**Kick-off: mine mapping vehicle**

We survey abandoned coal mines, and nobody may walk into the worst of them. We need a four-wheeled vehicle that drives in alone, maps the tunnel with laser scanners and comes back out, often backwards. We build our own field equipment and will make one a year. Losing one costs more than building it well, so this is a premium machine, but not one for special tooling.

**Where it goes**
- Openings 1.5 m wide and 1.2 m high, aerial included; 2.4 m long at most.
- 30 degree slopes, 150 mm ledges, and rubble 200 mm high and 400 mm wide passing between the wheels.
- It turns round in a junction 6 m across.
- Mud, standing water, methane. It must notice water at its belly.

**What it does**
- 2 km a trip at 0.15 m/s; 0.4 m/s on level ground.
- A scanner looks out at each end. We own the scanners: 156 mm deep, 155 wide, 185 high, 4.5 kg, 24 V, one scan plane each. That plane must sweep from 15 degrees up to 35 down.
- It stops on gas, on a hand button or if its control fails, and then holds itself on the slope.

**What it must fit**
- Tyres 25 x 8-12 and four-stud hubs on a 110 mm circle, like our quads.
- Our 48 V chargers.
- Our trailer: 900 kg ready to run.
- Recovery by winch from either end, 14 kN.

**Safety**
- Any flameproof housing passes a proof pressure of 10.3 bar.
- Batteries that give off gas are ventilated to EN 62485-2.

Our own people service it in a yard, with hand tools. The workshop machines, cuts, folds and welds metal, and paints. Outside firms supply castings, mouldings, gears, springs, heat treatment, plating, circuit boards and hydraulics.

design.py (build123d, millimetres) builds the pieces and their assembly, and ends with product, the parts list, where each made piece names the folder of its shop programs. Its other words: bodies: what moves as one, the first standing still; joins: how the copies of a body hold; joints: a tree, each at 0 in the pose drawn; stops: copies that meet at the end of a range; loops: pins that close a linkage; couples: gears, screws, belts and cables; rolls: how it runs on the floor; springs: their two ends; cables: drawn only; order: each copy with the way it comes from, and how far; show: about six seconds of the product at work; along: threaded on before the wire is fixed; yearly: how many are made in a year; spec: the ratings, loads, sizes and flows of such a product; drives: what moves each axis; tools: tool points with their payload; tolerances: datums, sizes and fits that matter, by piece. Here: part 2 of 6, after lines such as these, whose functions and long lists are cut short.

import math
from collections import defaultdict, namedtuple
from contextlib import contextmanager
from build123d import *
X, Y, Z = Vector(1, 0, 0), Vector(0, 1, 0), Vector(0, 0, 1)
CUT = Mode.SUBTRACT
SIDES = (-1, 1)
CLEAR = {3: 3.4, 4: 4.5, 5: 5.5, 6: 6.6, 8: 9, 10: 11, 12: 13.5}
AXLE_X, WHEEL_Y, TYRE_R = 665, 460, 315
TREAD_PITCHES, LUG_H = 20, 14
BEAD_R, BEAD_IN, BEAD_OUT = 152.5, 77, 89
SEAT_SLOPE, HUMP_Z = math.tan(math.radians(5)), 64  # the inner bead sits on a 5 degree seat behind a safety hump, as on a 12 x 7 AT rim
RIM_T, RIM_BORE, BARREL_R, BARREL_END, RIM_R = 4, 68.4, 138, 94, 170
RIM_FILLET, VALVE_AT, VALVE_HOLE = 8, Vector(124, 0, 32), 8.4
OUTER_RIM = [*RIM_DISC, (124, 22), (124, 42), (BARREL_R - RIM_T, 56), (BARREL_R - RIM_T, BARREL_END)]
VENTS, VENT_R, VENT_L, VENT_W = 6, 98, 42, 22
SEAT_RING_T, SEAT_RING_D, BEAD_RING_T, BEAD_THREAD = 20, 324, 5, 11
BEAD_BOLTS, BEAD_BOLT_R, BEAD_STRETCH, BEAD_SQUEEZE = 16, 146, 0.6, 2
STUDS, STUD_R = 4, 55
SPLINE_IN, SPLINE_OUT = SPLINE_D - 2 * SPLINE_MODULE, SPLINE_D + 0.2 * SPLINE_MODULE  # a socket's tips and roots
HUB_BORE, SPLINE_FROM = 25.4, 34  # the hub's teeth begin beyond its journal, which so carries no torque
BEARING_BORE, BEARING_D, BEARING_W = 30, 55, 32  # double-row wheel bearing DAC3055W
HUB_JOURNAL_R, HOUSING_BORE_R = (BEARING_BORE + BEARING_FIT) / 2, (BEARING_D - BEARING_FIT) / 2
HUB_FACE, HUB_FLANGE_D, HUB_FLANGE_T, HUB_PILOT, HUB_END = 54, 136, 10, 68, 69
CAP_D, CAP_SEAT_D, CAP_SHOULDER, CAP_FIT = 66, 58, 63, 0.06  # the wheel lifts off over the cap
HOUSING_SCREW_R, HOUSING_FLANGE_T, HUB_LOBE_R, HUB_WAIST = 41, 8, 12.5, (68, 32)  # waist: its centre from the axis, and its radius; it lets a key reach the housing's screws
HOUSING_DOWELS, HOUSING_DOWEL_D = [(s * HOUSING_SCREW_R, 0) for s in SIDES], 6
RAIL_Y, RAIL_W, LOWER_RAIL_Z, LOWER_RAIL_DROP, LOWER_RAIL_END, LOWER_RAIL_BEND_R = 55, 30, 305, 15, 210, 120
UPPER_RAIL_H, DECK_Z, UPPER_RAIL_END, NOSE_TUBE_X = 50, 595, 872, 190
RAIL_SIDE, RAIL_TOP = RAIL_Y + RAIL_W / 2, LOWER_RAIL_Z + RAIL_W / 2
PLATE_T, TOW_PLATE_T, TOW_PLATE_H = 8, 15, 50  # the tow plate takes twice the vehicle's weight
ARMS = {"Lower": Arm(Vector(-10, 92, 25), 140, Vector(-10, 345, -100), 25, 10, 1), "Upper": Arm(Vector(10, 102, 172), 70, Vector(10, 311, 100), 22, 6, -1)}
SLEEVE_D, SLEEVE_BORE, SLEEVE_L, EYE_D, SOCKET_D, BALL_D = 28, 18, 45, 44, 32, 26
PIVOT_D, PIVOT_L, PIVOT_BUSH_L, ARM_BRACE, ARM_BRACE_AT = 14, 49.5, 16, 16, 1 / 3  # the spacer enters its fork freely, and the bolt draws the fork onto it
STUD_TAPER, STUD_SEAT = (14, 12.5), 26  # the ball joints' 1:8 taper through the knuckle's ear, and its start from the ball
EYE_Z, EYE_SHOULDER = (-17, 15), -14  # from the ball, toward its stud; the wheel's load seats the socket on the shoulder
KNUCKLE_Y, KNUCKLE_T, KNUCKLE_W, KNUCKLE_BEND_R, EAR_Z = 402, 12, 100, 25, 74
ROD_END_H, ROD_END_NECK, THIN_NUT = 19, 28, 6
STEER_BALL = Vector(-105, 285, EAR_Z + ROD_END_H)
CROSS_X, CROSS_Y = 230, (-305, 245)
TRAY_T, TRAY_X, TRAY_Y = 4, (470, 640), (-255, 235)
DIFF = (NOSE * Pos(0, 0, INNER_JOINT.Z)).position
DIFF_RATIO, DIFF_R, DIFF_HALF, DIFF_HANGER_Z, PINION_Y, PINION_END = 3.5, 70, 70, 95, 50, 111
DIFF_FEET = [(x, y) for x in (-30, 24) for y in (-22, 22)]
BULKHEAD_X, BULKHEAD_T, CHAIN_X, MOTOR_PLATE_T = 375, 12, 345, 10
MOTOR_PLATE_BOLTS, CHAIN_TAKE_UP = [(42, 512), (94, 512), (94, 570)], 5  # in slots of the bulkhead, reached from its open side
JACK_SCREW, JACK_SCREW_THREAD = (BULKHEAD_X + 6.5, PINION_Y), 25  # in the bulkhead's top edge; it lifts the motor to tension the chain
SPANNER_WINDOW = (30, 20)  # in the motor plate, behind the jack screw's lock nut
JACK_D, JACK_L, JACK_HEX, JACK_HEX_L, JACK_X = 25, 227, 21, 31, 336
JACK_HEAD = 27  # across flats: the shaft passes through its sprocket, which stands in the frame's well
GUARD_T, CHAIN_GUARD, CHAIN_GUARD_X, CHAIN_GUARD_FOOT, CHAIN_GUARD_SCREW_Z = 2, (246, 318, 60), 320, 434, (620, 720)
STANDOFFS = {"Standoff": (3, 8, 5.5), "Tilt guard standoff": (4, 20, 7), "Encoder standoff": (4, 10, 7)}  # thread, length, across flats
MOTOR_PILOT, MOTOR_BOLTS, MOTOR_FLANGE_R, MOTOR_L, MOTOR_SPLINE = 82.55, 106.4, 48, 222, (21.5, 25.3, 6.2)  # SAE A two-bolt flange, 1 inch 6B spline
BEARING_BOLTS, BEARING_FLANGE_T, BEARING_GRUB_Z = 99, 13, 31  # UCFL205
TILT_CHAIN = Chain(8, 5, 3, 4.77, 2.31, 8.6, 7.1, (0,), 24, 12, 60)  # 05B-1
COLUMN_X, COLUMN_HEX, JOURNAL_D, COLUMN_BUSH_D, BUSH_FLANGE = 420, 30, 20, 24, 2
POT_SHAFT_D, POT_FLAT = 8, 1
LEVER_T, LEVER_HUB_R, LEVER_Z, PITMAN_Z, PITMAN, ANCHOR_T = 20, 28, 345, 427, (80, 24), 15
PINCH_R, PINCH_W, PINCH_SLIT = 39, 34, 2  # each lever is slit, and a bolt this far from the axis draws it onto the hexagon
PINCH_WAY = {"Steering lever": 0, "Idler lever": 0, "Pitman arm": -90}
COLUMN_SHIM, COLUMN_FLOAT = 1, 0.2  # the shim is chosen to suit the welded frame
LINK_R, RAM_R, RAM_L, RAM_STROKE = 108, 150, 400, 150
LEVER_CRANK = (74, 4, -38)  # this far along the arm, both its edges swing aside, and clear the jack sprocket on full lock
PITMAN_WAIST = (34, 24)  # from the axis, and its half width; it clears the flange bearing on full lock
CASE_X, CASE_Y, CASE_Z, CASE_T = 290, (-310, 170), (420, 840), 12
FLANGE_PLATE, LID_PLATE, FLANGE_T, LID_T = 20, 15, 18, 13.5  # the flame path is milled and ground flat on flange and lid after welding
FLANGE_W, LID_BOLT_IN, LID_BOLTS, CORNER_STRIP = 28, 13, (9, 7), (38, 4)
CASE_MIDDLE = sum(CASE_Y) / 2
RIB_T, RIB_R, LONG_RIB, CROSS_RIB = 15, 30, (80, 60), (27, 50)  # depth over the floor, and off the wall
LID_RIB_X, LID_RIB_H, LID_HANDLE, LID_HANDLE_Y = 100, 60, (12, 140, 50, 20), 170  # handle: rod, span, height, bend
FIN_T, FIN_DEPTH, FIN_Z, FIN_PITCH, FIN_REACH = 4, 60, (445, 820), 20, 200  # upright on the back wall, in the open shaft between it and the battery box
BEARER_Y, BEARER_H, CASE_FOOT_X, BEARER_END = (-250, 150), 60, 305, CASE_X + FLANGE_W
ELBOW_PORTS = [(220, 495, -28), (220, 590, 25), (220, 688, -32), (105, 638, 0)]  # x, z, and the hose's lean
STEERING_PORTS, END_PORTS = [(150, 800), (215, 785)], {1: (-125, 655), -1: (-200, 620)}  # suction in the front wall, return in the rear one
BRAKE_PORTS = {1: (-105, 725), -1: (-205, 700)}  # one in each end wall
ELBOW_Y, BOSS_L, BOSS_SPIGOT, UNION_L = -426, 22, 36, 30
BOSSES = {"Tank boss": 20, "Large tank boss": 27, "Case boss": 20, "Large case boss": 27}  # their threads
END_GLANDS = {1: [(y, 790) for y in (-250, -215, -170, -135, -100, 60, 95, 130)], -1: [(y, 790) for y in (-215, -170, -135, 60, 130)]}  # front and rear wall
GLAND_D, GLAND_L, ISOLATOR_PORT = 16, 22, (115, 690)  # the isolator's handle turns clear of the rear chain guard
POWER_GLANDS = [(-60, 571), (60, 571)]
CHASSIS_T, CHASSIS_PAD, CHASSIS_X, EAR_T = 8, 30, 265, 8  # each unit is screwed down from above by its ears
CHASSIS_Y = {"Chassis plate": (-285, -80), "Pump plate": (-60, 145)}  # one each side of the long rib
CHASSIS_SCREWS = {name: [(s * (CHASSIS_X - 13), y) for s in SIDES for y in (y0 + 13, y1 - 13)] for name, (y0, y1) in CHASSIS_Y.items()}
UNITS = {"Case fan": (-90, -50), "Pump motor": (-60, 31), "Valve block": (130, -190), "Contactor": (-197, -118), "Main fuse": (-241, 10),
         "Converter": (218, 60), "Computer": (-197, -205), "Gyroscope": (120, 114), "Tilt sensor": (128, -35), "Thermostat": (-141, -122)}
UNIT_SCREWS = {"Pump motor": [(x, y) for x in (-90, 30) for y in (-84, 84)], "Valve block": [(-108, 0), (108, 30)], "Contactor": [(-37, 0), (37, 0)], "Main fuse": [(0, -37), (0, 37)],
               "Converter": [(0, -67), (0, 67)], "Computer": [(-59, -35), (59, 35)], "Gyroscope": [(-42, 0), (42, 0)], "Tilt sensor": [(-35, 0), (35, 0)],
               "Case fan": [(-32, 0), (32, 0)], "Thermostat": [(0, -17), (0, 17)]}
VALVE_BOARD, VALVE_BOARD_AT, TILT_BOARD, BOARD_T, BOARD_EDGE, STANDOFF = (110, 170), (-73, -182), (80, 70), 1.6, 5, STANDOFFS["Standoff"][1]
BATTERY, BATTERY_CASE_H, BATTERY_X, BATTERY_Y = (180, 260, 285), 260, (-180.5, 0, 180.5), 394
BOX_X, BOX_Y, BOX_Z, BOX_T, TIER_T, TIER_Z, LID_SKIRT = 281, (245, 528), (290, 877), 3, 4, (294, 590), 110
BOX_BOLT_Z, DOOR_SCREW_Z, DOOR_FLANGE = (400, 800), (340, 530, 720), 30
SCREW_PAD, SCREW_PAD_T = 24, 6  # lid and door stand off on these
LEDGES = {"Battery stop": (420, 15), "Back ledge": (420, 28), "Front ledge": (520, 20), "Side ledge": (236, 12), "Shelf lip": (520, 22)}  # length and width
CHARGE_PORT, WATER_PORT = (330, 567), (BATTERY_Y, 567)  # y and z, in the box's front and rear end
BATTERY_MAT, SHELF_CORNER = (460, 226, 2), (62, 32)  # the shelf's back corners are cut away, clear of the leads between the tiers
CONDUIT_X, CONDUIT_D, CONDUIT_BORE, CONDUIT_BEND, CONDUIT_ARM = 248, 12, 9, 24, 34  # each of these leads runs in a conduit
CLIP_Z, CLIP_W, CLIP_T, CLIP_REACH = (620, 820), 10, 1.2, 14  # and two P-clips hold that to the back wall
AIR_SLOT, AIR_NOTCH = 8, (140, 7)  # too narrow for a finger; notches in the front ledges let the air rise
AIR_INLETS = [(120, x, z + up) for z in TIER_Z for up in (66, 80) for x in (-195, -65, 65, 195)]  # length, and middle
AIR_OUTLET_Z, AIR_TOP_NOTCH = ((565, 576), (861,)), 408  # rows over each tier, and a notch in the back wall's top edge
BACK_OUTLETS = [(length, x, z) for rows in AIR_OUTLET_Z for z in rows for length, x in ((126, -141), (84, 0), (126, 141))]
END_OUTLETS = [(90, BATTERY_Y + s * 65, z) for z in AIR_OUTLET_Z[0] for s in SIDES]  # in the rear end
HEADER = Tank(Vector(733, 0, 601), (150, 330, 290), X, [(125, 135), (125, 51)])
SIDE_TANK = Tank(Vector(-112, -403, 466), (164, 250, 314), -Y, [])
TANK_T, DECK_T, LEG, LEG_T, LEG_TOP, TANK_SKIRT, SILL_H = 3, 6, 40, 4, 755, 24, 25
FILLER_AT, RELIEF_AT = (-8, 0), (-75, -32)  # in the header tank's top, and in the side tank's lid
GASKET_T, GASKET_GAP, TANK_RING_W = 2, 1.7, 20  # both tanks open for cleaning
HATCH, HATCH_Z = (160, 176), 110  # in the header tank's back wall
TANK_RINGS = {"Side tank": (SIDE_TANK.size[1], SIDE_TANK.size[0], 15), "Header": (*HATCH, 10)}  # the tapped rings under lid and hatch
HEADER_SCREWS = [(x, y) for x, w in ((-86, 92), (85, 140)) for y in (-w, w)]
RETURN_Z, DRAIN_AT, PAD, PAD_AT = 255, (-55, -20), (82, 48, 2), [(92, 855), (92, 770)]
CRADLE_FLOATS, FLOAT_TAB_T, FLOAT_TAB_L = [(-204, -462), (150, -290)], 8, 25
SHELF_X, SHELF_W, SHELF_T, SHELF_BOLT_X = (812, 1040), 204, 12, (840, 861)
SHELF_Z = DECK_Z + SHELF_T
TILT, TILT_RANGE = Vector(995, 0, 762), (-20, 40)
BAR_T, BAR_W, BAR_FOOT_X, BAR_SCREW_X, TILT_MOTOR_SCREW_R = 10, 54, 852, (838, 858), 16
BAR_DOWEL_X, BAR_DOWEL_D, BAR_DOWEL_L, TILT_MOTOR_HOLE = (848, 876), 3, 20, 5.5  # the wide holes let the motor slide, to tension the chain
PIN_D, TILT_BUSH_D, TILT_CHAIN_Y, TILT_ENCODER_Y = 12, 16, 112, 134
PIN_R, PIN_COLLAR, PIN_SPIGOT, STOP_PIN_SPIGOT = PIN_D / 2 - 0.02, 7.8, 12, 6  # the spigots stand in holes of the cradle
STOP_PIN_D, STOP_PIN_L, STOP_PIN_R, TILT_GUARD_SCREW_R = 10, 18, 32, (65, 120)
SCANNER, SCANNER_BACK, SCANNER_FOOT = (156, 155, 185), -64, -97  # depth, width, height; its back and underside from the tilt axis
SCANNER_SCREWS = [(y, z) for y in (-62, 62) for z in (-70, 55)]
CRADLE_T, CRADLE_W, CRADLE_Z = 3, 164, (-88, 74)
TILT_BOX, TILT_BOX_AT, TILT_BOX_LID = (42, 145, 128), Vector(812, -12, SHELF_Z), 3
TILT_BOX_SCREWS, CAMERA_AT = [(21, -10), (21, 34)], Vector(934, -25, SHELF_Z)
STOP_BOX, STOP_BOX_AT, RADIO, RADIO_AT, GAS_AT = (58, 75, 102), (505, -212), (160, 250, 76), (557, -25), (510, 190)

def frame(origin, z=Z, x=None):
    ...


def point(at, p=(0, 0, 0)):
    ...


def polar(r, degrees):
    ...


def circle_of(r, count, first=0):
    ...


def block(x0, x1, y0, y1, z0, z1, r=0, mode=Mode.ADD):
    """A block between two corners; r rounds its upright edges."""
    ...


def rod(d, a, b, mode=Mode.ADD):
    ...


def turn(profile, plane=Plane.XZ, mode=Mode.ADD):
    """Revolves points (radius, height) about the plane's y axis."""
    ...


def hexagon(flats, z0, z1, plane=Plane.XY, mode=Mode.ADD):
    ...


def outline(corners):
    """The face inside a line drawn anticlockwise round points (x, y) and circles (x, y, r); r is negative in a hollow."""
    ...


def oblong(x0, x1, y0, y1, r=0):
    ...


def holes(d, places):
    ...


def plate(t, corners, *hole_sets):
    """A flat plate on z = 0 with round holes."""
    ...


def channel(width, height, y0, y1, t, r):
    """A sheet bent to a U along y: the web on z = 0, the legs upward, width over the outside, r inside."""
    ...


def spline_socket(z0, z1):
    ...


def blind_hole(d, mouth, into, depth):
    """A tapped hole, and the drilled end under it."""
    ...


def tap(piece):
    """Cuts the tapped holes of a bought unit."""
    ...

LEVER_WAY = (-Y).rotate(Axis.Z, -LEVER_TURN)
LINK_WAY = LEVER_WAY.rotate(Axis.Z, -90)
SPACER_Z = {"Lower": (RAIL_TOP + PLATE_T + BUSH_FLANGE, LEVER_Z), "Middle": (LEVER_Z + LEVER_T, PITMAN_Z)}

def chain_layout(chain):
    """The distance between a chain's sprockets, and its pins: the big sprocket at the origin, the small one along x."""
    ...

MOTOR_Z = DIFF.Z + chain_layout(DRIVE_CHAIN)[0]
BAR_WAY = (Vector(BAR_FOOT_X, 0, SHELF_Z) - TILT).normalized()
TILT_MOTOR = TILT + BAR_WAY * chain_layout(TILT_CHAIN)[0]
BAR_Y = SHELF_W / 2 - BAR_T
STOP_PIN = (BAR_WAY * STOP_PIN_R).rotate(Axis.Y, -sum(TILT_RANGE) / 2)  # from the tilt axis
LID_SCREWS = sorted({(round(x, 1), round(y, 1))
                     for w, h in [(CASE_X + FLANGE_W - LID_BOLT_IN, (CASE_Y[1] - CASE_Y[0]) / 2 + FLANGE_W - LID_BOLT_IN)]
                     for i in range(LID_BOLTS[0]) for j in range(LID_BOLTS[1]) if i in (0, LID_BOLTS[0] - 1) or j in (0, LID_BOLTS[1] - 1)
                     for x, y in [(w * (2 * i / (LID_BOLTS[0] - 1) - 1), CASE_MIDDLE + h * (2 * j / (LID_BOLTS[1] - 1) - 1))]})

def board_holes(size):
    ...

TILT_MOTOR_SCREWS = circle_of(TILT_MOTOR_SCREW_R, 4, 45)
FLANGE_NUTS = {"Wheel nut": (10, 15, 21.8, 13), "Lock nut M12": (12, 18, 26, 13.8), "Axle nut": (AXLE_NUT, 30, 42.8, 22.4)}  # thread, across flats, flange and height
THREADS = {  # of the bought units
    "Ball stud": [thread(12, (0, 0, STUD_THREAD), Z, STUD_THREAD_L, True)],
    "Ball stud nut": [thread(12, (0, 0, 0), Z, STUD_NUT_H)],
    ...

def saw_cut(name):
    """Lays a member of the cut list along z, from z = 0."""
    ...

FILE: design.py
def make_bulkhead():
    """Ties upper and lower rails."""
    foot = RAIL_TOP + PLATE_T
    with BuildPart() as bulkhead:
        with BuildSketch():
            add(outline([(14, foot), (90, foot), (115, 480), (115, DECK_Z), (-RAIL_SIDE, DECK_Z), (-RAIL_SIDE, 480), (14, 442)]))
            with Locations((PINION_Y, DIFF.Z)):
                Circle(JACK_D / 2 + 3, mode=CUT)
                with GridLocations(0, BEARING_BOLTS, 1, 2):
                    Circle(12 / 2, mode=CUT)
            with Locations(*MOTOR_PLATE_BOLTS):
                SlotCenterToCenter(2 * CHAIN_TAKE_UP, CLEAR[12], rotation=90, mode=CUT)
        extrude(amount=BULKHEAD_T)
        blind_hole(6, (JACK_SCREW[1], DECK_Z, JACK_SCREW[0] - BULKHEAD_X), -Y, JACK_SCREW_THREAD)
    return bulkhead.part


def make_column_foot():
    return plate(PLATE_T, oblong(-55, 35, -RAIL_SIDE + 5, 95, 5), holes(COLUMN_BUSH_D, [(0, 0)]))


def make_column_head():
    return plate(PLATE_T, oblong(-32, 32, -RAIL_SIDE, RAIL_SIDE, 6), holes(COLUMN_BUSH_D, [(0, 0)]), holes(CLEAR[8], [(0, s * RAIL_Y) for s in SIDES]), holes(4, [(0, s * 27) for s in SIDES]))


def make_differential_foot():
    return plate(PLATE_T, oblong(-46, 38, -RAIL_SIDE + 5, RAIL_SIDE - 5, 5), holes(CLEAR[10], DIFF_FEET))


def make_differential_hanger():
    return plate(PLATE_T, [(0, 0, 18), (18, 85), (-18, 85)], holes(CLEAR[10], [(0, 0)]))


def make_motor_plate():
    """The chain guard slides down over its edges, and is screwed to them.."""
    half = CHAIN_GUARD[0] / 2 - GUARD_T
    with BuildPart() as mount:
        with BuildSketch():
            add(outline([(PINION_Y + half - 12, 502, 12), (PINION_Y + half - 12, MOTOR_Z + 42, 12), (PINION_Y - half + 12, MOTOR_Z + 42, 12), (PINION_Y - half + 12, DECK_Z - 20, 12), (PINION_Y - 20, 502, 12)]))
            with Locations((PINION_Y, MOTOR_Z)):
                Circle(MOTOR_PILOT / 2 + 0.2, mode=CUT)
                with GridLocations(MOTOR_BOLTS, 0, 2, 1):
                    Circle(12 / 2, mode=CUT)
            with Locations(*MOTOR_PLATE_BOLTS):
                Circle(12 / 2, mode=CUT)
            with Locations((JACK_SCREW[1], DECK_Z + 4)):
                RectangleRounded(*SPANNER_WINDOW, 4, mode=CUT)
        extrude(amount=MOTOR_PLATE_T)
        for s in SIDES:
            for z in CHAIN_GUARD_SCREW_Z:
                blind_hole(5, (PINION_Y + s * half, z, MOTOR_PLATE_T / 2), -X * s, 12)
    return mount.part


def make_cylinder_anchor():
    return plate(ANCHOR_T, oblong(-20, 20, -22, 38, 5), holes(12, [(0, 0)]))


def make_cradle_floor():
    return plate(PLATE_T, [(-262, -490, 6), (261, -490, 6), (261, -451, 6), (250, -400), (250, -266, 6), (-262, -266, 6)], holes(8, CRADLE_FLOATS))


def tray_screws(piece, at):
    return [(at[0] + t["from"][0], at[1] + t["from"][1]) for t in THREADS[piece]]


def make_tray():
    return plate(TRAY_T, oblong(*TRAY_X, *TRAY_Y, 8), holes(CLEAR[6], tray_screws("Stop box", STOP_BOX_AT) + tray_screws("Radio box", RADIO_AT) + tray_screws("Gas sensor", GAS_AT)))


# ---------------------------------------------------------------- suspension, hubs and wheels

def ring_profile(outer, bore, z0, z1, edge=0.5):
    r, b = outer / 2, bore / 2
    return [(b + edge, z0), (r - edge, z0), (r, z0 + edge), (r, z1 - edge), (r - edge, z1), (b + edge, z1), (b, z1 - edge), (b, z0 + edge)]


def spigot(d):
    return [(0, -CRADLE_T), (d / 2 - 0.55, -CRADLE_T), (d / 2 - 0.05, 0.5 - CRADLE_T), (d / 2 - 0.05, 0)]


PROFILES = {  # turned pieces: radius and height, anticlockwise
    "Pivot sleeve": ring_profile(SLEEVE_D, SLEEVE_BORE, -SLEEVE_L / 2, SLEEVE_L / 2),
    "Ball joint eye": [(BALL_D / 2, EYE_Z[0]), *ring_profile(EYE_D, SOCKET_D, *EYE_Z)[1:-1], (SOCKET_D / 2, EYE_SHOULDER), (BALL_D / 2, EYE_SHOULDER)],
    "Bearing housing": [(BEARING_D / 2 + 1, 0), (49.5, 0), (50, 0.5), (50, HOUSING_FLANGE_T - 0.5), (49.5, HOUSING_FLANGE_T), (33, HOUSING_FLANGE_T), (33, BEARING_W + 3), (32, BEARING_W + 4),
                        (24, BEARING_W + 4), (24, BEARING_W), (HOUSING_BORE_R, BEARING_W), (HOUSING_BORE_R, 1)],
    "Hub": [(HUB_BORE / 2, 1), (BEARING_BORE / 2 - 1, 1), (HUB_JOURNAL_R, 2), (HUB_JOURNAL_R, BEARING_W), (19, BEARING_W), (19, HUB_FACE - HUB_FLANGE_T - 3), (22, HUB_FACE - HUB_FLANGE_T),
            (HUB_FLANGE_D / 2 - 1, HUB_FACE - HUB_FLANGE_T), (HUB_FLANGE_D / 2, HUB_FACE - HUB_FLANGE_T + 1), (HUB_FLANGE_D / 2, HUB_FACE - 1), (HUB_FLANGE_D / 2 - 1, HUB_FACE),
            (HUB_PILOT / 2, HUB_FACE), (HUB_PILOT / 2, CAP_SHOULDER - 1), (HUB_PILOT / 2 - 1, CAP_SHOULDER), (CAP_SEAT_D / 2, CAP_SHOULDER), (CAP_SEAT_D / 2, HUB_END - 0.5), (CAP_SEAT_D / 2 - 0.5, HUB_END),
            (SPLINE_IN / 2, HUB_END), (SPLINE_IN / 2, SPLINE_FROM + 2), (HUB_BORE / 2, SPLINE_FROM)],
    "Hub cap": [(CAP_SEAT_D / 2 + 0.5, 0), (CAP_D / 2 - 2, 0), (CAP_D / 2 - 2, 2.5), (CAP_D / 2, 2.5), (CAP_D / 2, 27), (31, 32), (26, 35), (21, 35), (20, 36), (13, 36), (12, 37), (0, 37),  # a groove at its mouth takes a lever
                (0, 31), (20, 31), ((CAP_SEAT_D - CAP_FIT) / 2, 24), ((CAP_SEAT_D - CAP_FIT) / 2, 0.5)],
    "Jack shaft": [(0, 0), (JACK_D / 2, 0), (JACK_D / 2 + 4, 2), (JACK_D / 2 + 4, JACK_HEX_L - 1), (JACK_D / 2, JACK_HEX_L + 3), (JACK_D / 2, JACK_L - 1), (JACK_D / 2 - 1, JACK_L), (0, JACK_L)],
    **{name: [(d / 2, -wall), (BOSS_SPIGOT / 2 - 0.7, -wall), (BOSS_SPIGOT / 2 - 0.2, 0.5 - wall), (BOSS_SPIGOT / 2 - 0.2, 0), (23, 0), (23, BOSS_L - 2), (21, BOSS_L), (d / 2, BOSS_L)]
       for (name, d), wall in zip(BOSSES.items(), (TANK_T, TANK_T, CASE_T, CASE_T))},
    "Stop pin": [*spigot(STOP_PIN_SPIGOT), (STOP_PIN_D / 2, 0), (STOP_PIN_D / 2, STOP_PIN_L - 0.5), (STOP_PIN_D / 2 - 0.5, STOP_PIN_L), (0, STOP_PIN_L)],
    **{name: [*spigot(PIN_SPIGOT), (11, 0), (11, PIN_COLLAR), (PIN_R, PIN_COLLAR), (PIN_R, length - 0.5), (PIN_R - 0.5, length), (0, length)] for name, length in (("Tilt pin", 20), ("Tilt drive pin", 63))},
}


def make_turned(name):
    with BuildPart() as piece:
        turn(PROFILES[name])
    return piece.part


def stud_seats(side):
    """The mouths of a knuckle's two taper holes, each with its way in."""
    return [(Vector(arm.ball.X, ear * EAR_Z, KNUCKLE_Y - arm.ball.Y), -Y * ear) for arm, ear in zip(ARMS.values(), (-side, side))]


def make_knuckle(side, tapered=True):
    """A C of plate: the web takes the bearing housing, the ears the ball joints, and the upper ear runs on as steering arm."""
    lower, upper = ARMS["Lower"].ball, ARMS["Upper"].ball
    half, root = KNUCKLE_W / 2, KNUCKLE_T + KNUCKLE_BEND_R + 10
    inboard = lambda p: (p.X, KNUCKLE_Y - p.Y)
    ears = {-side: [(-half, 0), (half, 0), (half, root), (*inboard(lower), 20), (-half, root)],
            side: [(-half, 0), (half, 0), (half, root), (*inboard(upper), 20), (-42, 135, -25), (*inboard(STEER_BALL), 17), (-75, 40, -25)]}
    with BuildPart() as knuckle:
        with BuildSketch(Plane.YZ):
            for inset, mode in ((0, Mode.ADD), (KNUCKLE_T, CUT)):
                r, centre = KNUCKLE_BEND_R + KNUCKLE_T - inset, KNUCKLE_BEND_R + KNUCKLE_T
                add(outline([(EAR_Z - centre, centre, r), (EAR_Z - inset, 150), (inset - EAR_Z, 150), (centre - EAR_Z, centre, r)]), mode=mode)
        extrude(amount=130, both=True)
        with BuildPart(mode=Mode.INTERSECT):
            for ear, corners in ears.items():
                with BuildSketch(Plane.XZ):
                    add(outline(corners))
                extrude(amount=-ear * EAR_Z)
        rod(48, -Z, Z * 20, CUT)
        for p in circle_of(HOUSING_SCREW_R, 4, 45):
            rod(8, p, p + Z * 20, CUT)
        for p in HOUSING_DOWELS:
            rod(HOUSING_DOWEL_D, p, Vector(p) + Z * 20, CUT)
        x, z = inboard(STEER_BALL)
        for mouth, into in [*stud_seats(side), (Vector(x, side * EAR_Z, z), -Y * side)]:
            rod(12.1, mouth, mouth + into * 20, CUT)
        for mouth, into in stud_seats(side) * tapered:
            with Locations(frame(mouth + into * KNUCKLE_T / 2, into)):
                Cone(STUD_TAPER[0] / 2, STUD_TAPER[1] / 2, KNUCKLE_T, mode=CUT)
    return knuckle.part


def make_bearing_housing():
    with BuildPart() as housing:
        turn(PROFILES["Bearing housing"])
        with PolarLocations(HOUSING_SCREW_R, 4, 45):
            Hole(CLEAR[8] / 2)
        with Locations(*HOUSING_DOWELS):
            Hole(HOUSING_DOWEL_D / 2)
    return housing.part


HUB_STAR = [(p.X, p.Y, r) for lobe, waist in zip(circle_of(STUD_R, STUDS), circle_of(HUB_WAIST[0], STUDS, 180 / STUDS)) for p, r in ((lobe, HUB_LOBE_R), (waist, -HUB_WAIST[1]))]


def make_hub():
    with BuildPart() as hub:
        turn(PROFILES["Hub"])
        with BuildSketch():
            add(outline(HUB_STAR))
        extrude(amount=HUB_END, mode=Mode.INTERSECT)
        spline_socket(0, HUB_END)
        with PolarLocations(STUD_R, STUDS):
            Hole(10 / 2)
    return hub.part


def rim_line(points):
    with BuildLine() as inside:
        FilletPolyline(*points, radius=RIM_FILLET)
    return inside.wire()

def make_rim_half(points):
    """A spun cup; the two halves are welded back to back."""
    with BuildPart() as rim:
        with BuildSketch(Plane.XZ):
            add(Face(rim_line(points).offset_2d(RIM_T, side=Side.RIGHT, closed=True)))
        revolve(axis=Axis.Z)
        with BuildSketch():
            with PolarLocations(STUD_R, STUDS):
                Circle(CLEAR[10] / 2)
            with PolarLocations(VENT_R, VENTS):
                SlotOverall(VENT_L, VENT_W, rotation=90)
        extrude(amount=RIM_T + 1, mode=CUT)
        if points is OUTER_RIM:
            rod(VALVE_HOLE, VALVE_AT - X * 5, VALVE_AT + X * 10, CUT)
    return rim.part


def make_bead_seat_ring():
    """Its tapped holes are blind, as the tyre's air lies behind it."""
    with BuildPart() as ring:
        rod(SEAT_RING_D, (0, 0, 0), Z * SEAT_RING_T)
        Hole(BARREL_R + 0.2)
        for p in circle_of(BEAD_BOLT_R, BEAD_BOLTS):
            for d, depth in ((6, BEAD_THREAD), (5, BEAD_THREAD + 3)):
                rod(d, p + Z * SEAT_RING_T, p + Z * (SEAT_RING_T - depth), CUT)
    return ring.part


def make_bead_lock_ring():
    with BuildPart() as ring:
        rod(2 * RIM_R, (0, 0, 0), Z * BEAD_RING_T)
        Hole(BARREL_R + 0.2)
        with PolarLocations(BEAD_BOLT_R, BEAD_BOLTS):
            Hole(CLEAR[6] / 2)
    return ring.part


# ---------------------------------------------------------------- drive line and steering

def make_jack_shaft():
    """Hexagon bar: its head drives the sprocket, and a smaller hexagon on its tip the differential's pinion."""
    with BuildPart() as shaft:
        turn(PROFILES["Jack shaft"])
        hexagon(JACK_HEAD, 0, JACK_L, mode=Mode.INTERSECT)
        with BuildSketch(Plane.XY.offset(JACK_L - JACK_HEX_L)):
            Circle(JACK_D)
            RegularPolygon(JACK_HEX / 2 - 0.05, 6, major_radius=False, mode=CUT)
        extrude(amount=JACK_HEX_L, mode=CUT)
    return shaft.part


COLUMN_HEX_Z = (SPACER_Z["Lower"][0], DECK_Z - BUSH_FLANGE - COLUMN_SHIM - COLUMN_FLOAT)
COLUMN_FOOT = [(0, RAIL_TOP), (JOURNAL_D / 2 - 0.53, RAIL_TOP), (JOURNAL_D / 2 - 0.03, RAIL_TOP + 0.5), (JOURNAL_D / 2 - 0.03, COLUMN_HEX_Z[0])]
COLUMN_HEAD = [(JOURNAL_D / 2 - 0.03, COLUMN_HEX_Z[1]), (JOURNAL_D / 2 - 0.03, DECK_Z + 7), (JOURNAL_D / 2 - 0.53, DECK_Z + 7.5),
               (POT_SHAFT_D / 2, DECK_Z + 7.5), (POT_SHAFT_D / 2, DECK_Z + 19.5), (POT_SHAFT_D / 2 - 0.5, DECK_Z + 20), (0, DECK_Z + 20)]
POT_FLAT_FROM = DECK_Z + 10


def make_column():
    """Hexagon bar with a journal at each end, and a stub with a flat for the potentiometer.."""
    with BuildPart() as column:
        turn(COLUMN_FOOT + COLUMN_HEAD)
        hexagon(COLUMN_HEX, *COLUMN_HEX_Z)
        block(-POT_SHAFT_D, POT_SHAFT_D, POT_SHAFT_D / 2 - POT_FLAT, POT_SHAFT_D, POT_FLAT_FROM, COLUMN_HEAD[-1][1], mode=CUT)
    return column.part


def make_lever(name, slit=True):
    """Its arm carries the rod ends."""
    on_arm = lambda along, aside, r: (*tuple(LEVER_WAY * along + LINK_WAY * aside)[:2], r)
    (crank, near, far), (x, y) = LEVER_CRANK, PITMAN
    eyes = {"Steering lever": [on_arm(LINK_R, 0, 18), on_arm(RAM_R, 0, 18)], "Idler lever": [on_arm(LINK_R, 0, 18)], "Pitman arm": [(x, -y, 18), (x, y, 18)]}[name]
    waist = [(PITMAN_WAIST[0], s * (PITMAN_WAIST[1] + 20), -20) for s in SIDES]
    arm = [waist[0], *eyes, waist[1]] if name == "Pitman arm" else [on_arm(crank, near + 20, -20), *eyes, on_arm(crank, far + 20, 20)]
    lug, bolt = Rot(0, 0, PINCH_WAY[name]), pinch_bolt(name)
    with BuildPart() as lever:
        add(plate(LEVER_T, [(0, 0, LEVER_HUB_R), *arm], holes(12, eyes)))
        add(lug * plate(LEVER_T, oblong(0, PINCH_R + 11, -PINCH_W / 2, PINCH_W / 2, 5)))
        hexagon(COLUMN_HEX + 0.1, 0, LEVER_T, mode=CUT)
        if slit:
            rod(CLEAR[10], bolt.position, point(bolt, -Z * PINCH_W / 2), CUT)
            rod(10, bolt.position, point(bolt, -Z * PINCH_W), CUT)
            add(lug * plate(LEVER_T, oblong(0, 2 * PINCH_R, -PINCH_SLIT / 2, PINCH_SLIT / 2)), mode=CUT)
    return lever.part


def pinch_bolt(name):
    """Where its head bears, on the side away from the lever's arm."""
    side = -1 if name == "Pitman arm" else 1
    return Rot(0, 0, PINCH_WAY[name]) * frame((PINCH_R, side * PINCH_W / 2, LEVER_T / 2), Y * side, X)


# ---------------------------------------------------------------- enclosure

WALL_Z = (CASE_Z[0] + CASE_T, CASE_Z[1])


def make_case_floor():
    ear = lambda s, y: [(s * CASE_X, y - s * 20), (s * BEARER_END, y - s * 20), (s * BEARER_END, y + s * 20), (s * CASE_X, y + s * 20)]
    corners = [(-CASE_X, CASE_Y[0]), (CASE_X, CASE_Y[0]), *ear(1, BEARER_Y[0]), *ear(1, BEARER_Y[1]), (CASE_X, CASE_Y[1]), (-CASE_X, CASE_Y[1]), *ear(-1, BEARER_Y[1]), *ear(-1, BEARER_Y[0])]
    return plate(CASE_T, list(dict.fromkeys(corners)), holes(CLEAR[10], [(s * CASE_FOOT_X, y) for s in SIDES for y in BEARER_Y]))


def make_port_wall():
    return plate(CASE_T, oblong(-CASE_X + 4, CASE_X - 4, *WALL_Z), holes(BOSS_SPIGOT, ELBOW_PORTS + STEERING_PORTS))


def make_back_wall():
    return plate(CASE_T, oblong(-CASE_X + 4, CASE_X - 4, *WALL_Z), holes(GLAND_D, POWER_GLANDS))


def make_end_wall(side):
    return plate(CASE_T, oblong(CASE_Y[0] + CASE_T, CASE_Y[1] - CASE_T, *WALL_Z), holes(GLAND_D, END_GLANDS[side]), holes(BOSS_SPIGOT, [END_PORTS[side], BRAKE_PORTS[side]]), holes(20, [ISOLATOR_PORT] * (side < 0)))


FLANGE_OUTLINE = oblong(-CASE_X - FLANGE_W, CASE_X + FLANGE_W, CASE_Y[0] - FLANGE_W, CASE_Y[1] + FLANGE_W, LID_BOLT_IN)
OPENING = (CASE_T - CASE_X, CASE_X - CASE_T, CASE_Y[0] + CASE_T, CASE_Y[1] - CASE_T)  # leaves a flame path of 40
LID_SPIGOT = [side + inset for side, inset in zip(OPENING, (1, -1, 1, -1))]
JACKING_HOLES = [(s * (CASE_X + FLANGE_W - LID_BOLT_IN), CASE_MIDDLE + s * 42) for s in SIDES]  # two of the lid's bolts, screwed in here, lift it off the flange


def make_case_flange():
    with BuildPart() as flange:
        add(plate(FLANGE_T, FLANGE_OUTLINE, holes(12, LID_SCREWS)))
        block(*OPENING, 0, FLANGE_T, 3, CUT)
    return flange.part


def lid_plate():
    return plate(LID_T, FLANGE_OUTLINE, holes(CLEAR[12], LID_SCREWS), holes(12, JACKING_HOLES))


def make_case_lid():
    """Its middle stays as rolled, and centres it in the flange."""
    with BuildPart() as lid:
        add(lid_plate())
        block(*LID_SPIGOT, LID_T - LID_PLATE, 0)
    return lid.part


def rib_leg(wall, depths):
    """A rib's way along the floor to the wall at x = wall, up it, and back down its inner edge; the corner is cut off, clear of the case's own seam."""
    (over_floor, off_wall), top = depths, WALL_Z[1] - WALL_Z[0]
    return [(wall - 12, 0), (wall, 12), (wall, top), (wall - 20, top), (wall - off_wall, top - 70), (wall - off_wall - RIB_R, over_floor + RIB_R, -RIB_R)]


def make_long_rib():
    """One U along the floor and up both end walls.."""
    leg = rib_leg(CASE_X - CASE_T, LONG_RIB)
    return plate(RIB_T, leg + [(-x, *rest) for x, *rest in leg[::-1]])


def make_cross_rib():
    """From the long rib along the floor, and up a long wall.."""
    return plate(RIB_T, [(RIB_T / 2, 0), *rib_leg(OPENING[3] - CASE_MIDDLE, CROSS_RIB), (RIB_T / 2, CROSS_RIB[0])])


def make_lid_rib():
    half = OPENING[3] - CASE_MIDDLE - 10
    return plate(RIB_T, [(-half, 0), (-half, -LID_RIB_H / 2), (40 - half, -LID_RIB_H), (half - 40, -LID_RIB_H), (half, -LID_RIB_H / 2), (half, 0)])


def make_case_fin():
    """Its straight edge is welded to the back wall.."""
    return plate(FIN_T, [(0, FIN_Z[0]), *oblong(0, FIN_DEPTH, *FIN_Z, 8)[:2], (0, FIN_Z[1])])


def make_lid_handle():
    d, span, height, bend = LID_HANDLE
    with BuildPart() as handle:
        with BuildLine() as path:
            FilletPolyline((-span / 2, 0, 0), (-span / 2, 0, height), (span / 2, 0, height), (span / 2, 0, 0), radius=bend)
        with BuildSketch():
            with Locations((-span / 2, 0)):
                Circle(d / 2)
        sweep(path=path.wire())
    return handle.part


def make_corner_strip():
    return plate(CORNER_STRIP[1], oblong(CASE_Y[0], CASE_Y[0] + CORNER_STRIP[0], WALL_Z[0] + 6, WALL_Z[1] - 6))


def make_chassis_pad():
    with BuildPart() as pad:
        saw_cut("Chassis pad")
        blind_hole(8, Z * CHASSIS_PAD, -Z, 14)
    return pad.part


def units_on(name):
    return [unit for unit, (_, y) in UNITS.items() if CHASSIS_Y[name][0] < y < CHASSIS_Y[name][1]]


def make_chassis_plate(name):
    """Tapped for its units, and notched for the cross rib.."""
    y0, y1 = CHASSIS_Y[name]
    near = y0 < CASE_MIDDLE
    with BuildPart() as chassis:
        add(plate(CHASSIS_T, oblong(-CHASSIS_X, CHASSIS_X, y0, y1, 10), holes(CLEAR[8], CHASSIS_SCREWS[name]),
                  holes(6, [Vector(UNITS[unit]) + p for unit in units_on(name) for p in UNIT_SCREWS[unit]]), holes(3, [Vector(VALVE_BOARD_AT) + p for p in board_holes(VALVE_BOARD)] * near)))
        wall, reach = OPENING[2 if near else 3], CROSS_RIB[1] + 20
        block(-RIB_T, RIB_T, wall - reach, wall + reach, 0, CHASSIS_T, 5, CUT)
    return chassis.part


def make_board(size):
    return plate(BOARD_T, oblong(-size[0] / 2, size[0] / 2, -size[1] / 2, size[1] / 2), holes(3.2, board_holes(size)))


# ---------------------------------------------------------------- battery box and tanks

BOX_DEPTH = BOX_Y[1] - BOX_Y[0]
LID_SCREW_AT = [(y, BOX_Z[1] - LID_SKIRT + 25) for y in (60, 200)]  # from the back wall, and height
BOX_SCREW_AT = LID_SCREW_AT + [(BOX_DEPTH - 15, z) for z in DOOR_SCREW_Z]
BOX_TOP, COVER_X = BOX_Z[1] + 2 * BOX_T, BOX_X + SCREW_PAD_T + BOX_T


def air_slots(slots, plane):
    with BuildSketch(plane) as vents:
        for length, *middle in slots:
            with Locations(tuple(middle)):
                SlotOverall(length, AIR_SLOT)
    extrude(vents.sketch, BOX_T, both=True, mode=CUT)


def make_battery_box():
    """Back and ends in one sheet; own y is down the vehicle's z, own z is across."""
    with BuildPart() as box:
        channel(2 * BOX_X, BOX_DEPTH, -BOX_Z[1], -BOX_Z[0], BOX_T, BOX_T)
        bolts, clips = ([(s * x, z) for s in SIDES for z in heights] for x, heights in ((CROSS_X, BOX_BOLT_Z), (CONDUIT_X + CLIP_REACH, CLIP_Z)))
        for d, (x, z) in holes(CLEAR[10], bolts) + holes(GLAND_D + 0.5, POWER_GLANDS) + holes(4, clips):
            rod(d, (x, -z, 0), (x, -z, BOX_T), CUT)
        for d, (y, z) in holes(CLEAR[6], BOX_SCREW_AT):
            rod(d, (-BOX_X, -z, y), (BOX_X, -z, y), CUT)
        for s, d, (y, z) in ((1, 20.5, CHARGE_PORT), (-1, GLAND_D + 0.5, WATER_PORT)):
            rod(d, (0, -z, y - BOX_Y[0]), (s * BOX_X, -z, y - BOX_Y[0]), CUT)
        air_slots(BACK_OUTLETS, Plane(origin=(0, 0, 0), x_dir=X, z_dir=-Z))
        air_slots(END_OUTLETS, Plane(origin=(-BOX_X, 0, -BOX_Y[0]), x_dir=Z, z_dir=X))
        block(-AIR_TOP_NOTCH / 2, AIR_TOP_NOTCH / 2, -BOX_Z[1] - AIR_SLOT, AIR_SLOT - BOX_Z[1], 0, BOX_T, 3, CUT)
    return box.part


def make_battery_tier(loose):
    """The floor, or the shelf that slides out.."""
    x, y0, y1, r, (w, d) = BOX_X - BOX_T - loose, BOX_Y[0] + BOX_T, BOX_Y[1] + 2, BOX_T + 1, SHELF_CORNER
    back = [(x - w - r, y0 + r, r), (x - w + 10, y0 + d - 10, -10), (x - r, y0 + d + r, r)] if loose else [(x - r, y0 + r, r)]
    return plate(TIER_T, [*((-along, *rest) for along, *rest in back[::-1]), *back, (x, y1), (-x, y1)])


def make_ledge(name):
    (length, width), (span, depth) = LEDGES[name], AIR_NOTCH
    with BuildPart() as ledge:
        add(plate(TIER_T, oblong(-length / 2, length / 2, 0, width)))
        if name == "Front ledge":
            for x in BATTERY_X:
                block(x - span / 2, x + span / 2, width - depth, width + depth, 0, TIER_T, 3, CUT)
    return ledge.part


def make_screw_pad():
    return plate(SCREW_PAD_T, oblong(-SCREW_PAD / 2, SCREW_PAD / 2, -SCREW_PAD / 2, SCREW_PAD / 2, 3), holes(6, [(0, 0)]))


def make_battery_door():
    with BuildPart() as door:
        channel(2 * COVER_X, DOOR_FLANGE + 2 * BOX_T, BOX_Z[0], BOX_Z[1] - LID_SKIRT - 1, BOX_T, BOX_T)
        for z in DOOR_SCREW_Z:
            rod(CLEAR[6], (-COVER_X, z, 15 + 2 * BOX_T), (COVER_X, z, 15 + 2 * BOX_T), CUT)
        air_slots(AIR_INLETS, Plane.XY)
    return door.part


def skirt(x0, x1, y, depth, t, turned):
    """One more flange of a pan: along x at y, its bend and leg upward, the whole turned about z."""
    with BuildSketch(Plane.YZ.offset(x0)) as section:
        with Locations((y - 2 * t, 2 * t)):
            Circle(2 * t)
            Circle(t, mode=CUT)
            Rectangle(2 * t, 2 * t, align=(Align.MIN, Align.MAX), mode=Mode.INTERSECT)
        with Locations((y - t, 2 * t)):
            Rectangle(t, depth - 2 * t, align=Align.MIN)
    extrude(section.sketch.rotate(Axis.Z, turned), x1 - x0)


def pan(w, h, depth, t, sides=(0, 90, 180, 270)):
    """A lid, upside down, w by h over its skirts; their corners are open."""
    block(2 * t - w / 2, w / 2 - 2 * t, 2 * t - h / 2, h / 2 - 2 * t, 0, t)
    for turned in sides:
        along, out = (w, h) if turned % 180 == 0 else (h, w)
        skirt(2 * t - along / 2, along / 2 - 2 * t, out / 2, depth, t, turned)


BOX_LID = (2 * COVER_X, BOX_DEPTH + 4 * BOX_T)


def make_battery_lid():
    with BuildPart() as lid:
        pan(*BOX_LID, LID_SKIRT + 2 * BOX_T, BOX_T, (0, 90, 270))
        for y, z in LID_SCREW_AT:
            rod(CLEAR[6], (-COVER_X, y - BOX_DEPTH / 2, BOX_TOP - z), (COVER_X, y - BOX_DEPTH / 2, BOX_TOP - z), CUT)
    return lid.part


def tank_height(tank):
    return tank.size[2] - TANK_T - (TANK_T if tank is HEADER else TANK_RINGS["Side tank"][2] + GASKET_GAP)


def make_tank_wrap(tank):
    """Front and sides in one sheet; own y is up, own z points to the back wall."""
    with BuildPart() as wrap:
        channel(tank.size[1], tank.size[0] - TANK_T, 0, tank_height(tank), TANK_T, TANK_T)
        if tank is SIDE_TANK:
            rod(BOSS_SPIGOT, (0, RETURN_Z, tank.size[0] / 2), (tank.size[1], RETURN_Z, tank.size[0] / 2), CUT)
    return wrap.part


def make_tank_wall(tank):
    with BuildPart() as wall:
        add(plate(TANK_T, oblong(-tank.size[1] / 2, tank.size[1] / 2, 0, tank_height(tank)), holes(BOSS_SPIGOT, tank.ports)))
        if tank is HEADER:
            x, y = (side / 2 - TANK_RING_W - 4 for side in HATCH)
            block(-x, x, HATCH_Z - y, HATCH_Z + y, 0, TANK_T, 6, CUT)
    return wall.part


def ring_screws(name):
    x, y = ((side - TANK_RING_W) / 2 for side in TANK_RINGS[name][:2])
    along = 3 if name == "Side tank" else 2
    return [(x * (2 * k / along - 1), s * y) for k in range(along + 1) for s in SIDES] + [(s * x, 0) for s in SIDES]


def tank_cover(name, t, hole, opening=True):
    x, y = (side / 2 for side in TANK_RINGS[name][:2])
    with BuildPart() as cover:
        add(plate(t, oblong(-x, x, -y, y, 6), holes(hole, ring_screws(name) if hole else [])))
        if opening:
            block(TANK_RING_W - x, x - TANK_RING_W, TANK_RING_W - y, y - TANK_RING_W, 0, t, 10, CUT)
    return cover.part


def make_side_tank_ring():
    """Welded on the walls' top edges."""
    t = TANK_RINGS["Side tank"][2]
    with BuildPart() as ring:
        add(tank_cover("Side tank", t, 0))
        for p in ring_screws("Side tank"):
            blind_hole(6, (*p, t), -Z, 9)
    return ring.part


def make_header_ring():
    """Welded on the back wall along both its edges."""
    return tank_cover("Header", TANK_RINGS["Header"][2], 6)


def make_header_hatch():
    return tank_cover("Header", TANK_T, CLEAR[6], False)


def make_gasket(name):
    return tank_cover(name, GASKET_T, CLEAR[6])


def make_header_top():
    d, w, _ = HEADER.size
    return plate(TANK_T, [(d / 2 - 6, 6 - w / 2, 6), (d / 2 - 6, w / 2 - 6, 6), (-d / 2, w / 2), (-d / 2, -w / 2)], holes(BOSS_SPIGOT, [FILLER_AT]))


def header_base(t, hole):
    d, w, _ = HEADER.size
    ear = lambda s: [(d / 2 + 20, s * w / 2), (d / 2 + 20, s * 118), (d / 2 + 2, s * 118)]
    return plate(t, [*ear(-1), *ear(1)[::-1], (-d / 2, w / 2), (-d / 2 - 22, 116), (-d / 2 - 22, -116), (-d / 2, -w / 2)], holes(hole, HEADER_SCREWS))


def make_header_floor():
    return header_base(TANK_T, CLEAR[6])


def make_header_deck():
    return header_base(DECK_T, 6)


def make_side_tank_floor():
    d, w, _ = SIDE_TANK.size
    return plate(TANK_T, oblong(-w / 2, w / 2, -d / 2, d / 2), holes(BOSS_SPIGOT, [DRAIN_AT]))


def make_side_tank_lid():
    with BuildPart() as lid:
        pan(SIDE_TANK.size[1] + 4 * TANK_T, SIDE_TANK.size[0] + 4 * TANK_T, TANK_SKIRT, TANK_T)
        with Locations(RELIEF_AT):
            Hole(BOSS_SPIGOT / 2)
        with Locations(*ring_screws("Side tank")):
            Hole(CLEAR[6] / 2)
    return lid.part


def make_chain_guard():
    """Open below, so that mud falls out."""
    with BuildPart() as guard:
        pan(*CHAIN_GUARD, GUARD_T, (0, 90, 270))
        for z in CHAIN_GUARD_SCREW_Z:
            at = Vector(0, z - CHAIN_GUARD_FOOT - CHAIN_GUARD[1] / 2, BULKHEAD_X - MOTOR_PLATE_T / 2 - CHAIN_GUARD_X)
            rod(CLEAR[5], at - X * CHAIN_GUARD[0], at + X * CHAIN_GUARD[0], CUT)
    return guard.part


def make_pad():
    return plate(PAD[2], oblong(-PAD[0] / 2, PAD[0] / 2, -PAD[1] / 2, PAD[1] / 2, 2))


# ---------------------------------------------------------------- scanner heads

def make_shelf():
    with BuildPart() as shelf:
        add(plate(SHELF_T, oblong(*SHELF_X, -SHELF_W / 2 - 4, SHELF_W / 2 + 4, 3), holes(CLEAR[6], [(x, s * (BAR_Y + BAR_T / 2)) for x in BAR_SCREW_X for s in SIDES]),
                  holes(BAR_DOWEL_D, [(x, s * (BAR_Y + BAR_T / 2)) for x in BAR_DOWEL_X for s in SIDES]), holes(CLEAR[5], [TILT_BOX_AT + p for p in TILT_BOX_SCREWS] + [CAMERA_AT + t["from"] for t in THREADS["Camera"]])))
        with Locations(*[(x, s * RAIL_Y, SHELF_T) for x in SHELF_BOLT_X for s in SIDES]):
            CounterSinkHole(8 / 2, 9, counter_sink_angle=90)  # tapped: the screws stand in the shelf as studs
    return shelf.part


def make_tilt_bar(driven):
    """Own x and y are the vehicle's x and z, from the tilt axis. The far bar carries the gear motor, and its window ends the tilt."""
    flat = lambda v: Vector(v.X, v.Z)
    foot, motor = Vector(BAR_FOOT_X - TILT.X, SHELF_Z - TILT.Z), Vector(TILT_MOTOR.X - TILT.X, TILT_MOTOR.Z - TILT.Z)
    half = BAR_W / 2 / abs(BAR_WAY.Z)
    with BuildPart() as bar:
        add(plate(BAR_T, [(foot.X - half, foot.Y), (foot.X + half, foot.Y), (0, 0, BAR_W / 2)], holes(TILT_BUSH_D, [(0, 0)]),
                  holes(12, [motor] * driven), holes(TILT_MOTOR_HOLE, [motor + p for p in TILT_MOTOR_SCREWS] * driven), holes(4, [flat(BAR_WAY * r) for r in TILT_GUARD_SCREW_R] * driven)))
        if driven:
            up, down = (STOP_PIN.rotate(Axis.Y, at) for at in TILT_RANGE)
            apex = BAR_WAY * STOP_PIN_R ** 2 / BAR_WAY.dot(up)
            with BuildSketch():
                add(outline([(p.X, p.Z, STOP_PIN_D / 2 + 0.1) for p in (down, apex, up)]))
            extrude(amount=BAR_T, mode=CUT)
        for x in BAR_SCREW_X:
            blind_hole(6, (x - TILT.X, foot.Y, BAR_T / 2), Y, 15)
        for x in BAR_DOWEL_X:
            rod(BAR_DOWEL_D, (x - TILT.X, foot.Y, BAR_T / 2), (x - TILT.X, foot.Y + BAR_DOWEL_L - SHELF_T + 2, BAR_T / 2), CUT)
    return bar.part


def make_tilt_guard():
    """Lies close beside the tilt chain and shuts its nips."""
    span = chain_layout(TILT_CHAIN)[0]
    return plate(GUARD_T, [(0, 0, 36), (span, 0, 22)], holes(32, [(0, 0)]), holes(25, [(span, 0)]), holes(CLEAR[4], [(r, 0) for r in TILT_GUARD_SCREW_R]))


TILT_PIN_FLAT = (1, 22)  # depth, and where it begins


def make_tilt_drive_pin():
    with BuildPart() as pin:
        turn(PROFILES["Tilt drive pin"])
        block(-PIN_D, PIN_D, PIN_R - TILT_PIN_FLAT[0], PIN_D, TILT_PIN_FLAT[1], 70, mode=CUT)
    return pin.part

def make_scanner_cradle():
    """Own z points ahead from the cradle's back, own x across, own y up from the tilt axis."""
    reach = CRADLE_T - SCANNER_BACK
    with BuildPart() as cradle:
        channel(CRADLE_W, reach + 25, *CRADLE_Z, CRADLE_T, CRADLE_T)
        with BuildSketch(Plane.YZ):
            add(outline([(CRADLE_Z[0], 0), (CRADLE_Z[1], 0), (CRADLE_Z[1], 25), (0, reach, 20), (CRADLE_Z[0], 20)]))
        extrude(amount=CRADLE_W, both=True, mode=Mode.INTERSECT)
        with Locations(*SCANNER_SCREWS):
            Hole(CLEAR[8] / 2)
        rod(PIN_SPIGOT, (-CRADLE_W, 0, reach), (CRADLE_W, 0, reach), CUT)
        rod(STOP_PIN_SPIGOT, (0, STOP_PIN.Z, reach + STOP_PIN.X), (CRADLE_W, STOP_PIN.Z, reach + STOP_PIN.X), CUT)
    return cradle.part


# ---------------------------------------------------------------- standard parts

HEX_FLATS = {4: 7, 6: 10, 8: 13, 10: 16, 12: 18}


def make_screw(standard, d, length):
    """The head bears on z = 0, the shank points down."""
    with BuildPart() as screw:
        turn([(0, -length), (0.4 * d, -length), (d / 2, 0.1 * d - length), (d / 2, 0), (0, 0)])
        if standard == "ISO4017":
            hexagon(HEX_FLATS[d], 0, {6: 4, 8: 5.3, 10: 6.4, 12: 7.5}[d])
        elif standard == "ISO4762":
            head = {3: 5.5, 4: 7, 5: 8.5, 6: 10, 8: 13, 12: 18}[d] / 2
            turn([(0, 0), (head, 0), (head, 0.9 * d), (head - 0.1 * d, d), (0, d)])
            hexagon(0.8 * d, 0.5 * d, d, mode=CUT)
        elif standard == "ISO7380":
            turn([(0, 0), (0.95 * d, 0), (0.95 * d, 0.08 * d), (0.75 * d, 0.33 * d), (0.4 * d, 0.55 * d), (0, 0.55 * d)])
            hexagon(0.62 * d, 0.22 * d, d, mode=CUT)
        elif standard == "ISO10642":
            turn([(0, -0.62 * d), (d / 2, -0.62 * d), (1.12 * d, 0), (0, 0)])
            hexagon(0.62 * d, -0.35 * d, 0, mode=CUT)
    return screw.part


def make_nut(standard, d):
    height = THIN_NUT if standard == "ISO4035" else {6: 5.2, 8: 6.8, 10: 8.4}[d]
    with BuildPart() as nut:
        hexagon(HEX_FLATS[d], 0, height)
        if standard == "ISO7040":
            rod(HEX_FLATS[d] - 1, Z * height, Z * (height + 0.3 * d))
        Hole(d / 2)
    return nut.part


def make_flange_nut(name):
    """Its top 2 mm lock it."""
    d, flats, flange, height = FLANGE_NUTS[name]
    with BuildPart() as nut:
        hexagon(flats, 0, height - 2)
        turn([(0, 0), (flange / 2, 0), (flange / 2, 0.15 * d), (flats / 2, 0.3 * d), (flats / 2 - 0.5, height - 2), (flats / 2 - 0.5, height), (0, height)])
        Hole(d / 2)
    return nut.part


def make_sleeve(bore, outer, length, flange=0, flange_t=0):
    """A spacer or bush on z = 0."""
    with BuildPart() as sleeve:
        rod(outer, (0, 0, 0), Z * length)
        if flange:
            rod(flange, -Z * flange_t, (0, 0, 0))
        Hole(bore / 2)
    return sleeve.part


def make_pivot_spacer():
    with BuildPart() as spacer:
        turn(ring_profile(PIVOT_D, 10.3, -PIVOT_L / 2, PIVOT_L / 2))
    return spacer.part


def make_dowel(d, length):
    with BuildPart() as dowel:
        turn([(0, 0), (0.4 * d, 0), (d / 2, 0.1 * d), (d / 2, length - 0.1 * d), (0.4 * d, length), (0, length)])
    return dowel.part


def make_standoff(name):
    d, length, flats = STANDOFFS[name]
    with BuildPart() as standoff:
        hexagon(flats, 0, length)
        rod(d, (0, 0, 0), -Z * (d + 2))
        tap(name)
    return standoff.part


def make_panel_nut(d):
    with BuildPart() as nut:
        hexagon(d + 4, 0, 4)
        Hole(d / 2)
    return nut.part


# ---------------------------------------------------------------- bought running gear

def tyre_section(crown, side, shoulder, bead):
    """Bead, sidewall and shoulder on each side of the crown: radius and half width."""
    toe = BEAD_IN - BEAD_SQUEEZE
    bore = lambda z: (BEAD_R - BEAD_STRETCH + (abs(z) - BEAD_OUT) * SEAT_SLOPE, z)  # as moulded: the bead is squeezed on its seat
    half = lambda s: [*[Edge.make_line(bore(s * toe), bore(s * z)) for z in [bead] if bead > toe], Edge.make_line(bore(s * bead), (RIM_R + 2, s * bead)),
                      Edge.make_three_point_arc(*[(r, s * z) for r, z in ((RIM_R + 2, bead), side, shoulder[0])]), Edge.make_three_point_arc(*[(r, s * z) for r, z in shoulder])]
    r, z = shoulder[2]
    return Face(Wire([*half(1), *half(-1), Edge.make_three_point_arc((r, -z), (crown, 0), (r, z)), Edge.make_line(bore(-toe), bore(toe))]))


TREAD_BAR = [(-8, 26), (0, 17), (21, 34), (36, 58), (42, 86), (40, 120), (22, 120), (24, 88), (20, 66), (9, 46)]  # along the tread, and across
TREAD_SHOULDER = [(-10, 72), (10, 72), (12, 120), (-12, 120)]
TREAD_CENTRE = [(-10, -12), (10, -22), (15, -13), (8, 0), (15, 13), (10, 22), (-10, 12)]
SIDEWALL_RIBS = [(181, 93, 4), (228, 106.5, 2.5)]  # rim guard and scuff rib: radius, half width, and their own radius


def make_tyre():
    """Each pitch has two curved bars that form a V, a block in the V's mouth, and a block on each shoulder."""
    base, step = TYRE_R - LUG_H, 360 / TREAD_PITCHES
    with BuildPart() as tread:
        with BuildSketch(Plane.XZ):
            add(tyre_section(TYRE_R, (220, 112), [(268, 110), (296, 92), (309, 56)], BEAD_OUT))
            add(tyre_section(base - 5, (220, 100), [(250, 101), (277, 86), (290, 54)], BEAD_IN - BEAD_SQUEEZE), mode=CUT)
        revolve(axis=Axis.Z, revolution_arc=2 * step)
    with BuildPart() as pitch:
        for lug, turned, sides in ((TREAD_BAR, 8, SIDES), (TREAD_SHOULDER, 5, SIDES), (TREAD_CENTRE, 14, (1,))):
            for side in sides:
                with BuildSketch(Plane(origin=polar(264, turned), x_dir=polar(1, turned + 90), z_dir=polar(1, turned))):
                    Polygon(*[(t, side * z) for t, z in lug][::side], align=None)
                extrude(amount=70, dir=polar(1, turned))
        add(tread.part, mode=Mode.INTERSECT)
        with BuildSketch(Plane.XZ):
            add(tyre_section(base, (220, 107), [(250, 106), (281, 90), (295, 54)], BEAD_OUT))
            for r, z, rib in SIDEWALL_RIBS:
                with Locations((r, z), (r, -z)):
                    Circle(rib)
            add(tyre_section(base - 10, (220, 96), [(248, 96), (273, 83), (285, 52)], BEAD_IN - BEAD_SQUEEZE), mode=CUT)
        revolve(axis=Axis.Z, revolution_arc=step)
    skin = [face for face in pitch.faces() if face.geom_type != GeomType.PLANE or face.area < 4000]
    return Part([Solid(Shell([Rot(0, 0, (k - 0.5) * step) * face for k in range(TREAD_PITCHES) for face in skin]))])


def make_tyre_valve():
    with BuildPart() as valve:
        turn([(0, -7), (7, -7), (7, -RIM_T), (4.2, -RIM_T), (4.2, 0), (7, 0), (4, 10), (4, 22), (0, 22)])
    return valve.part
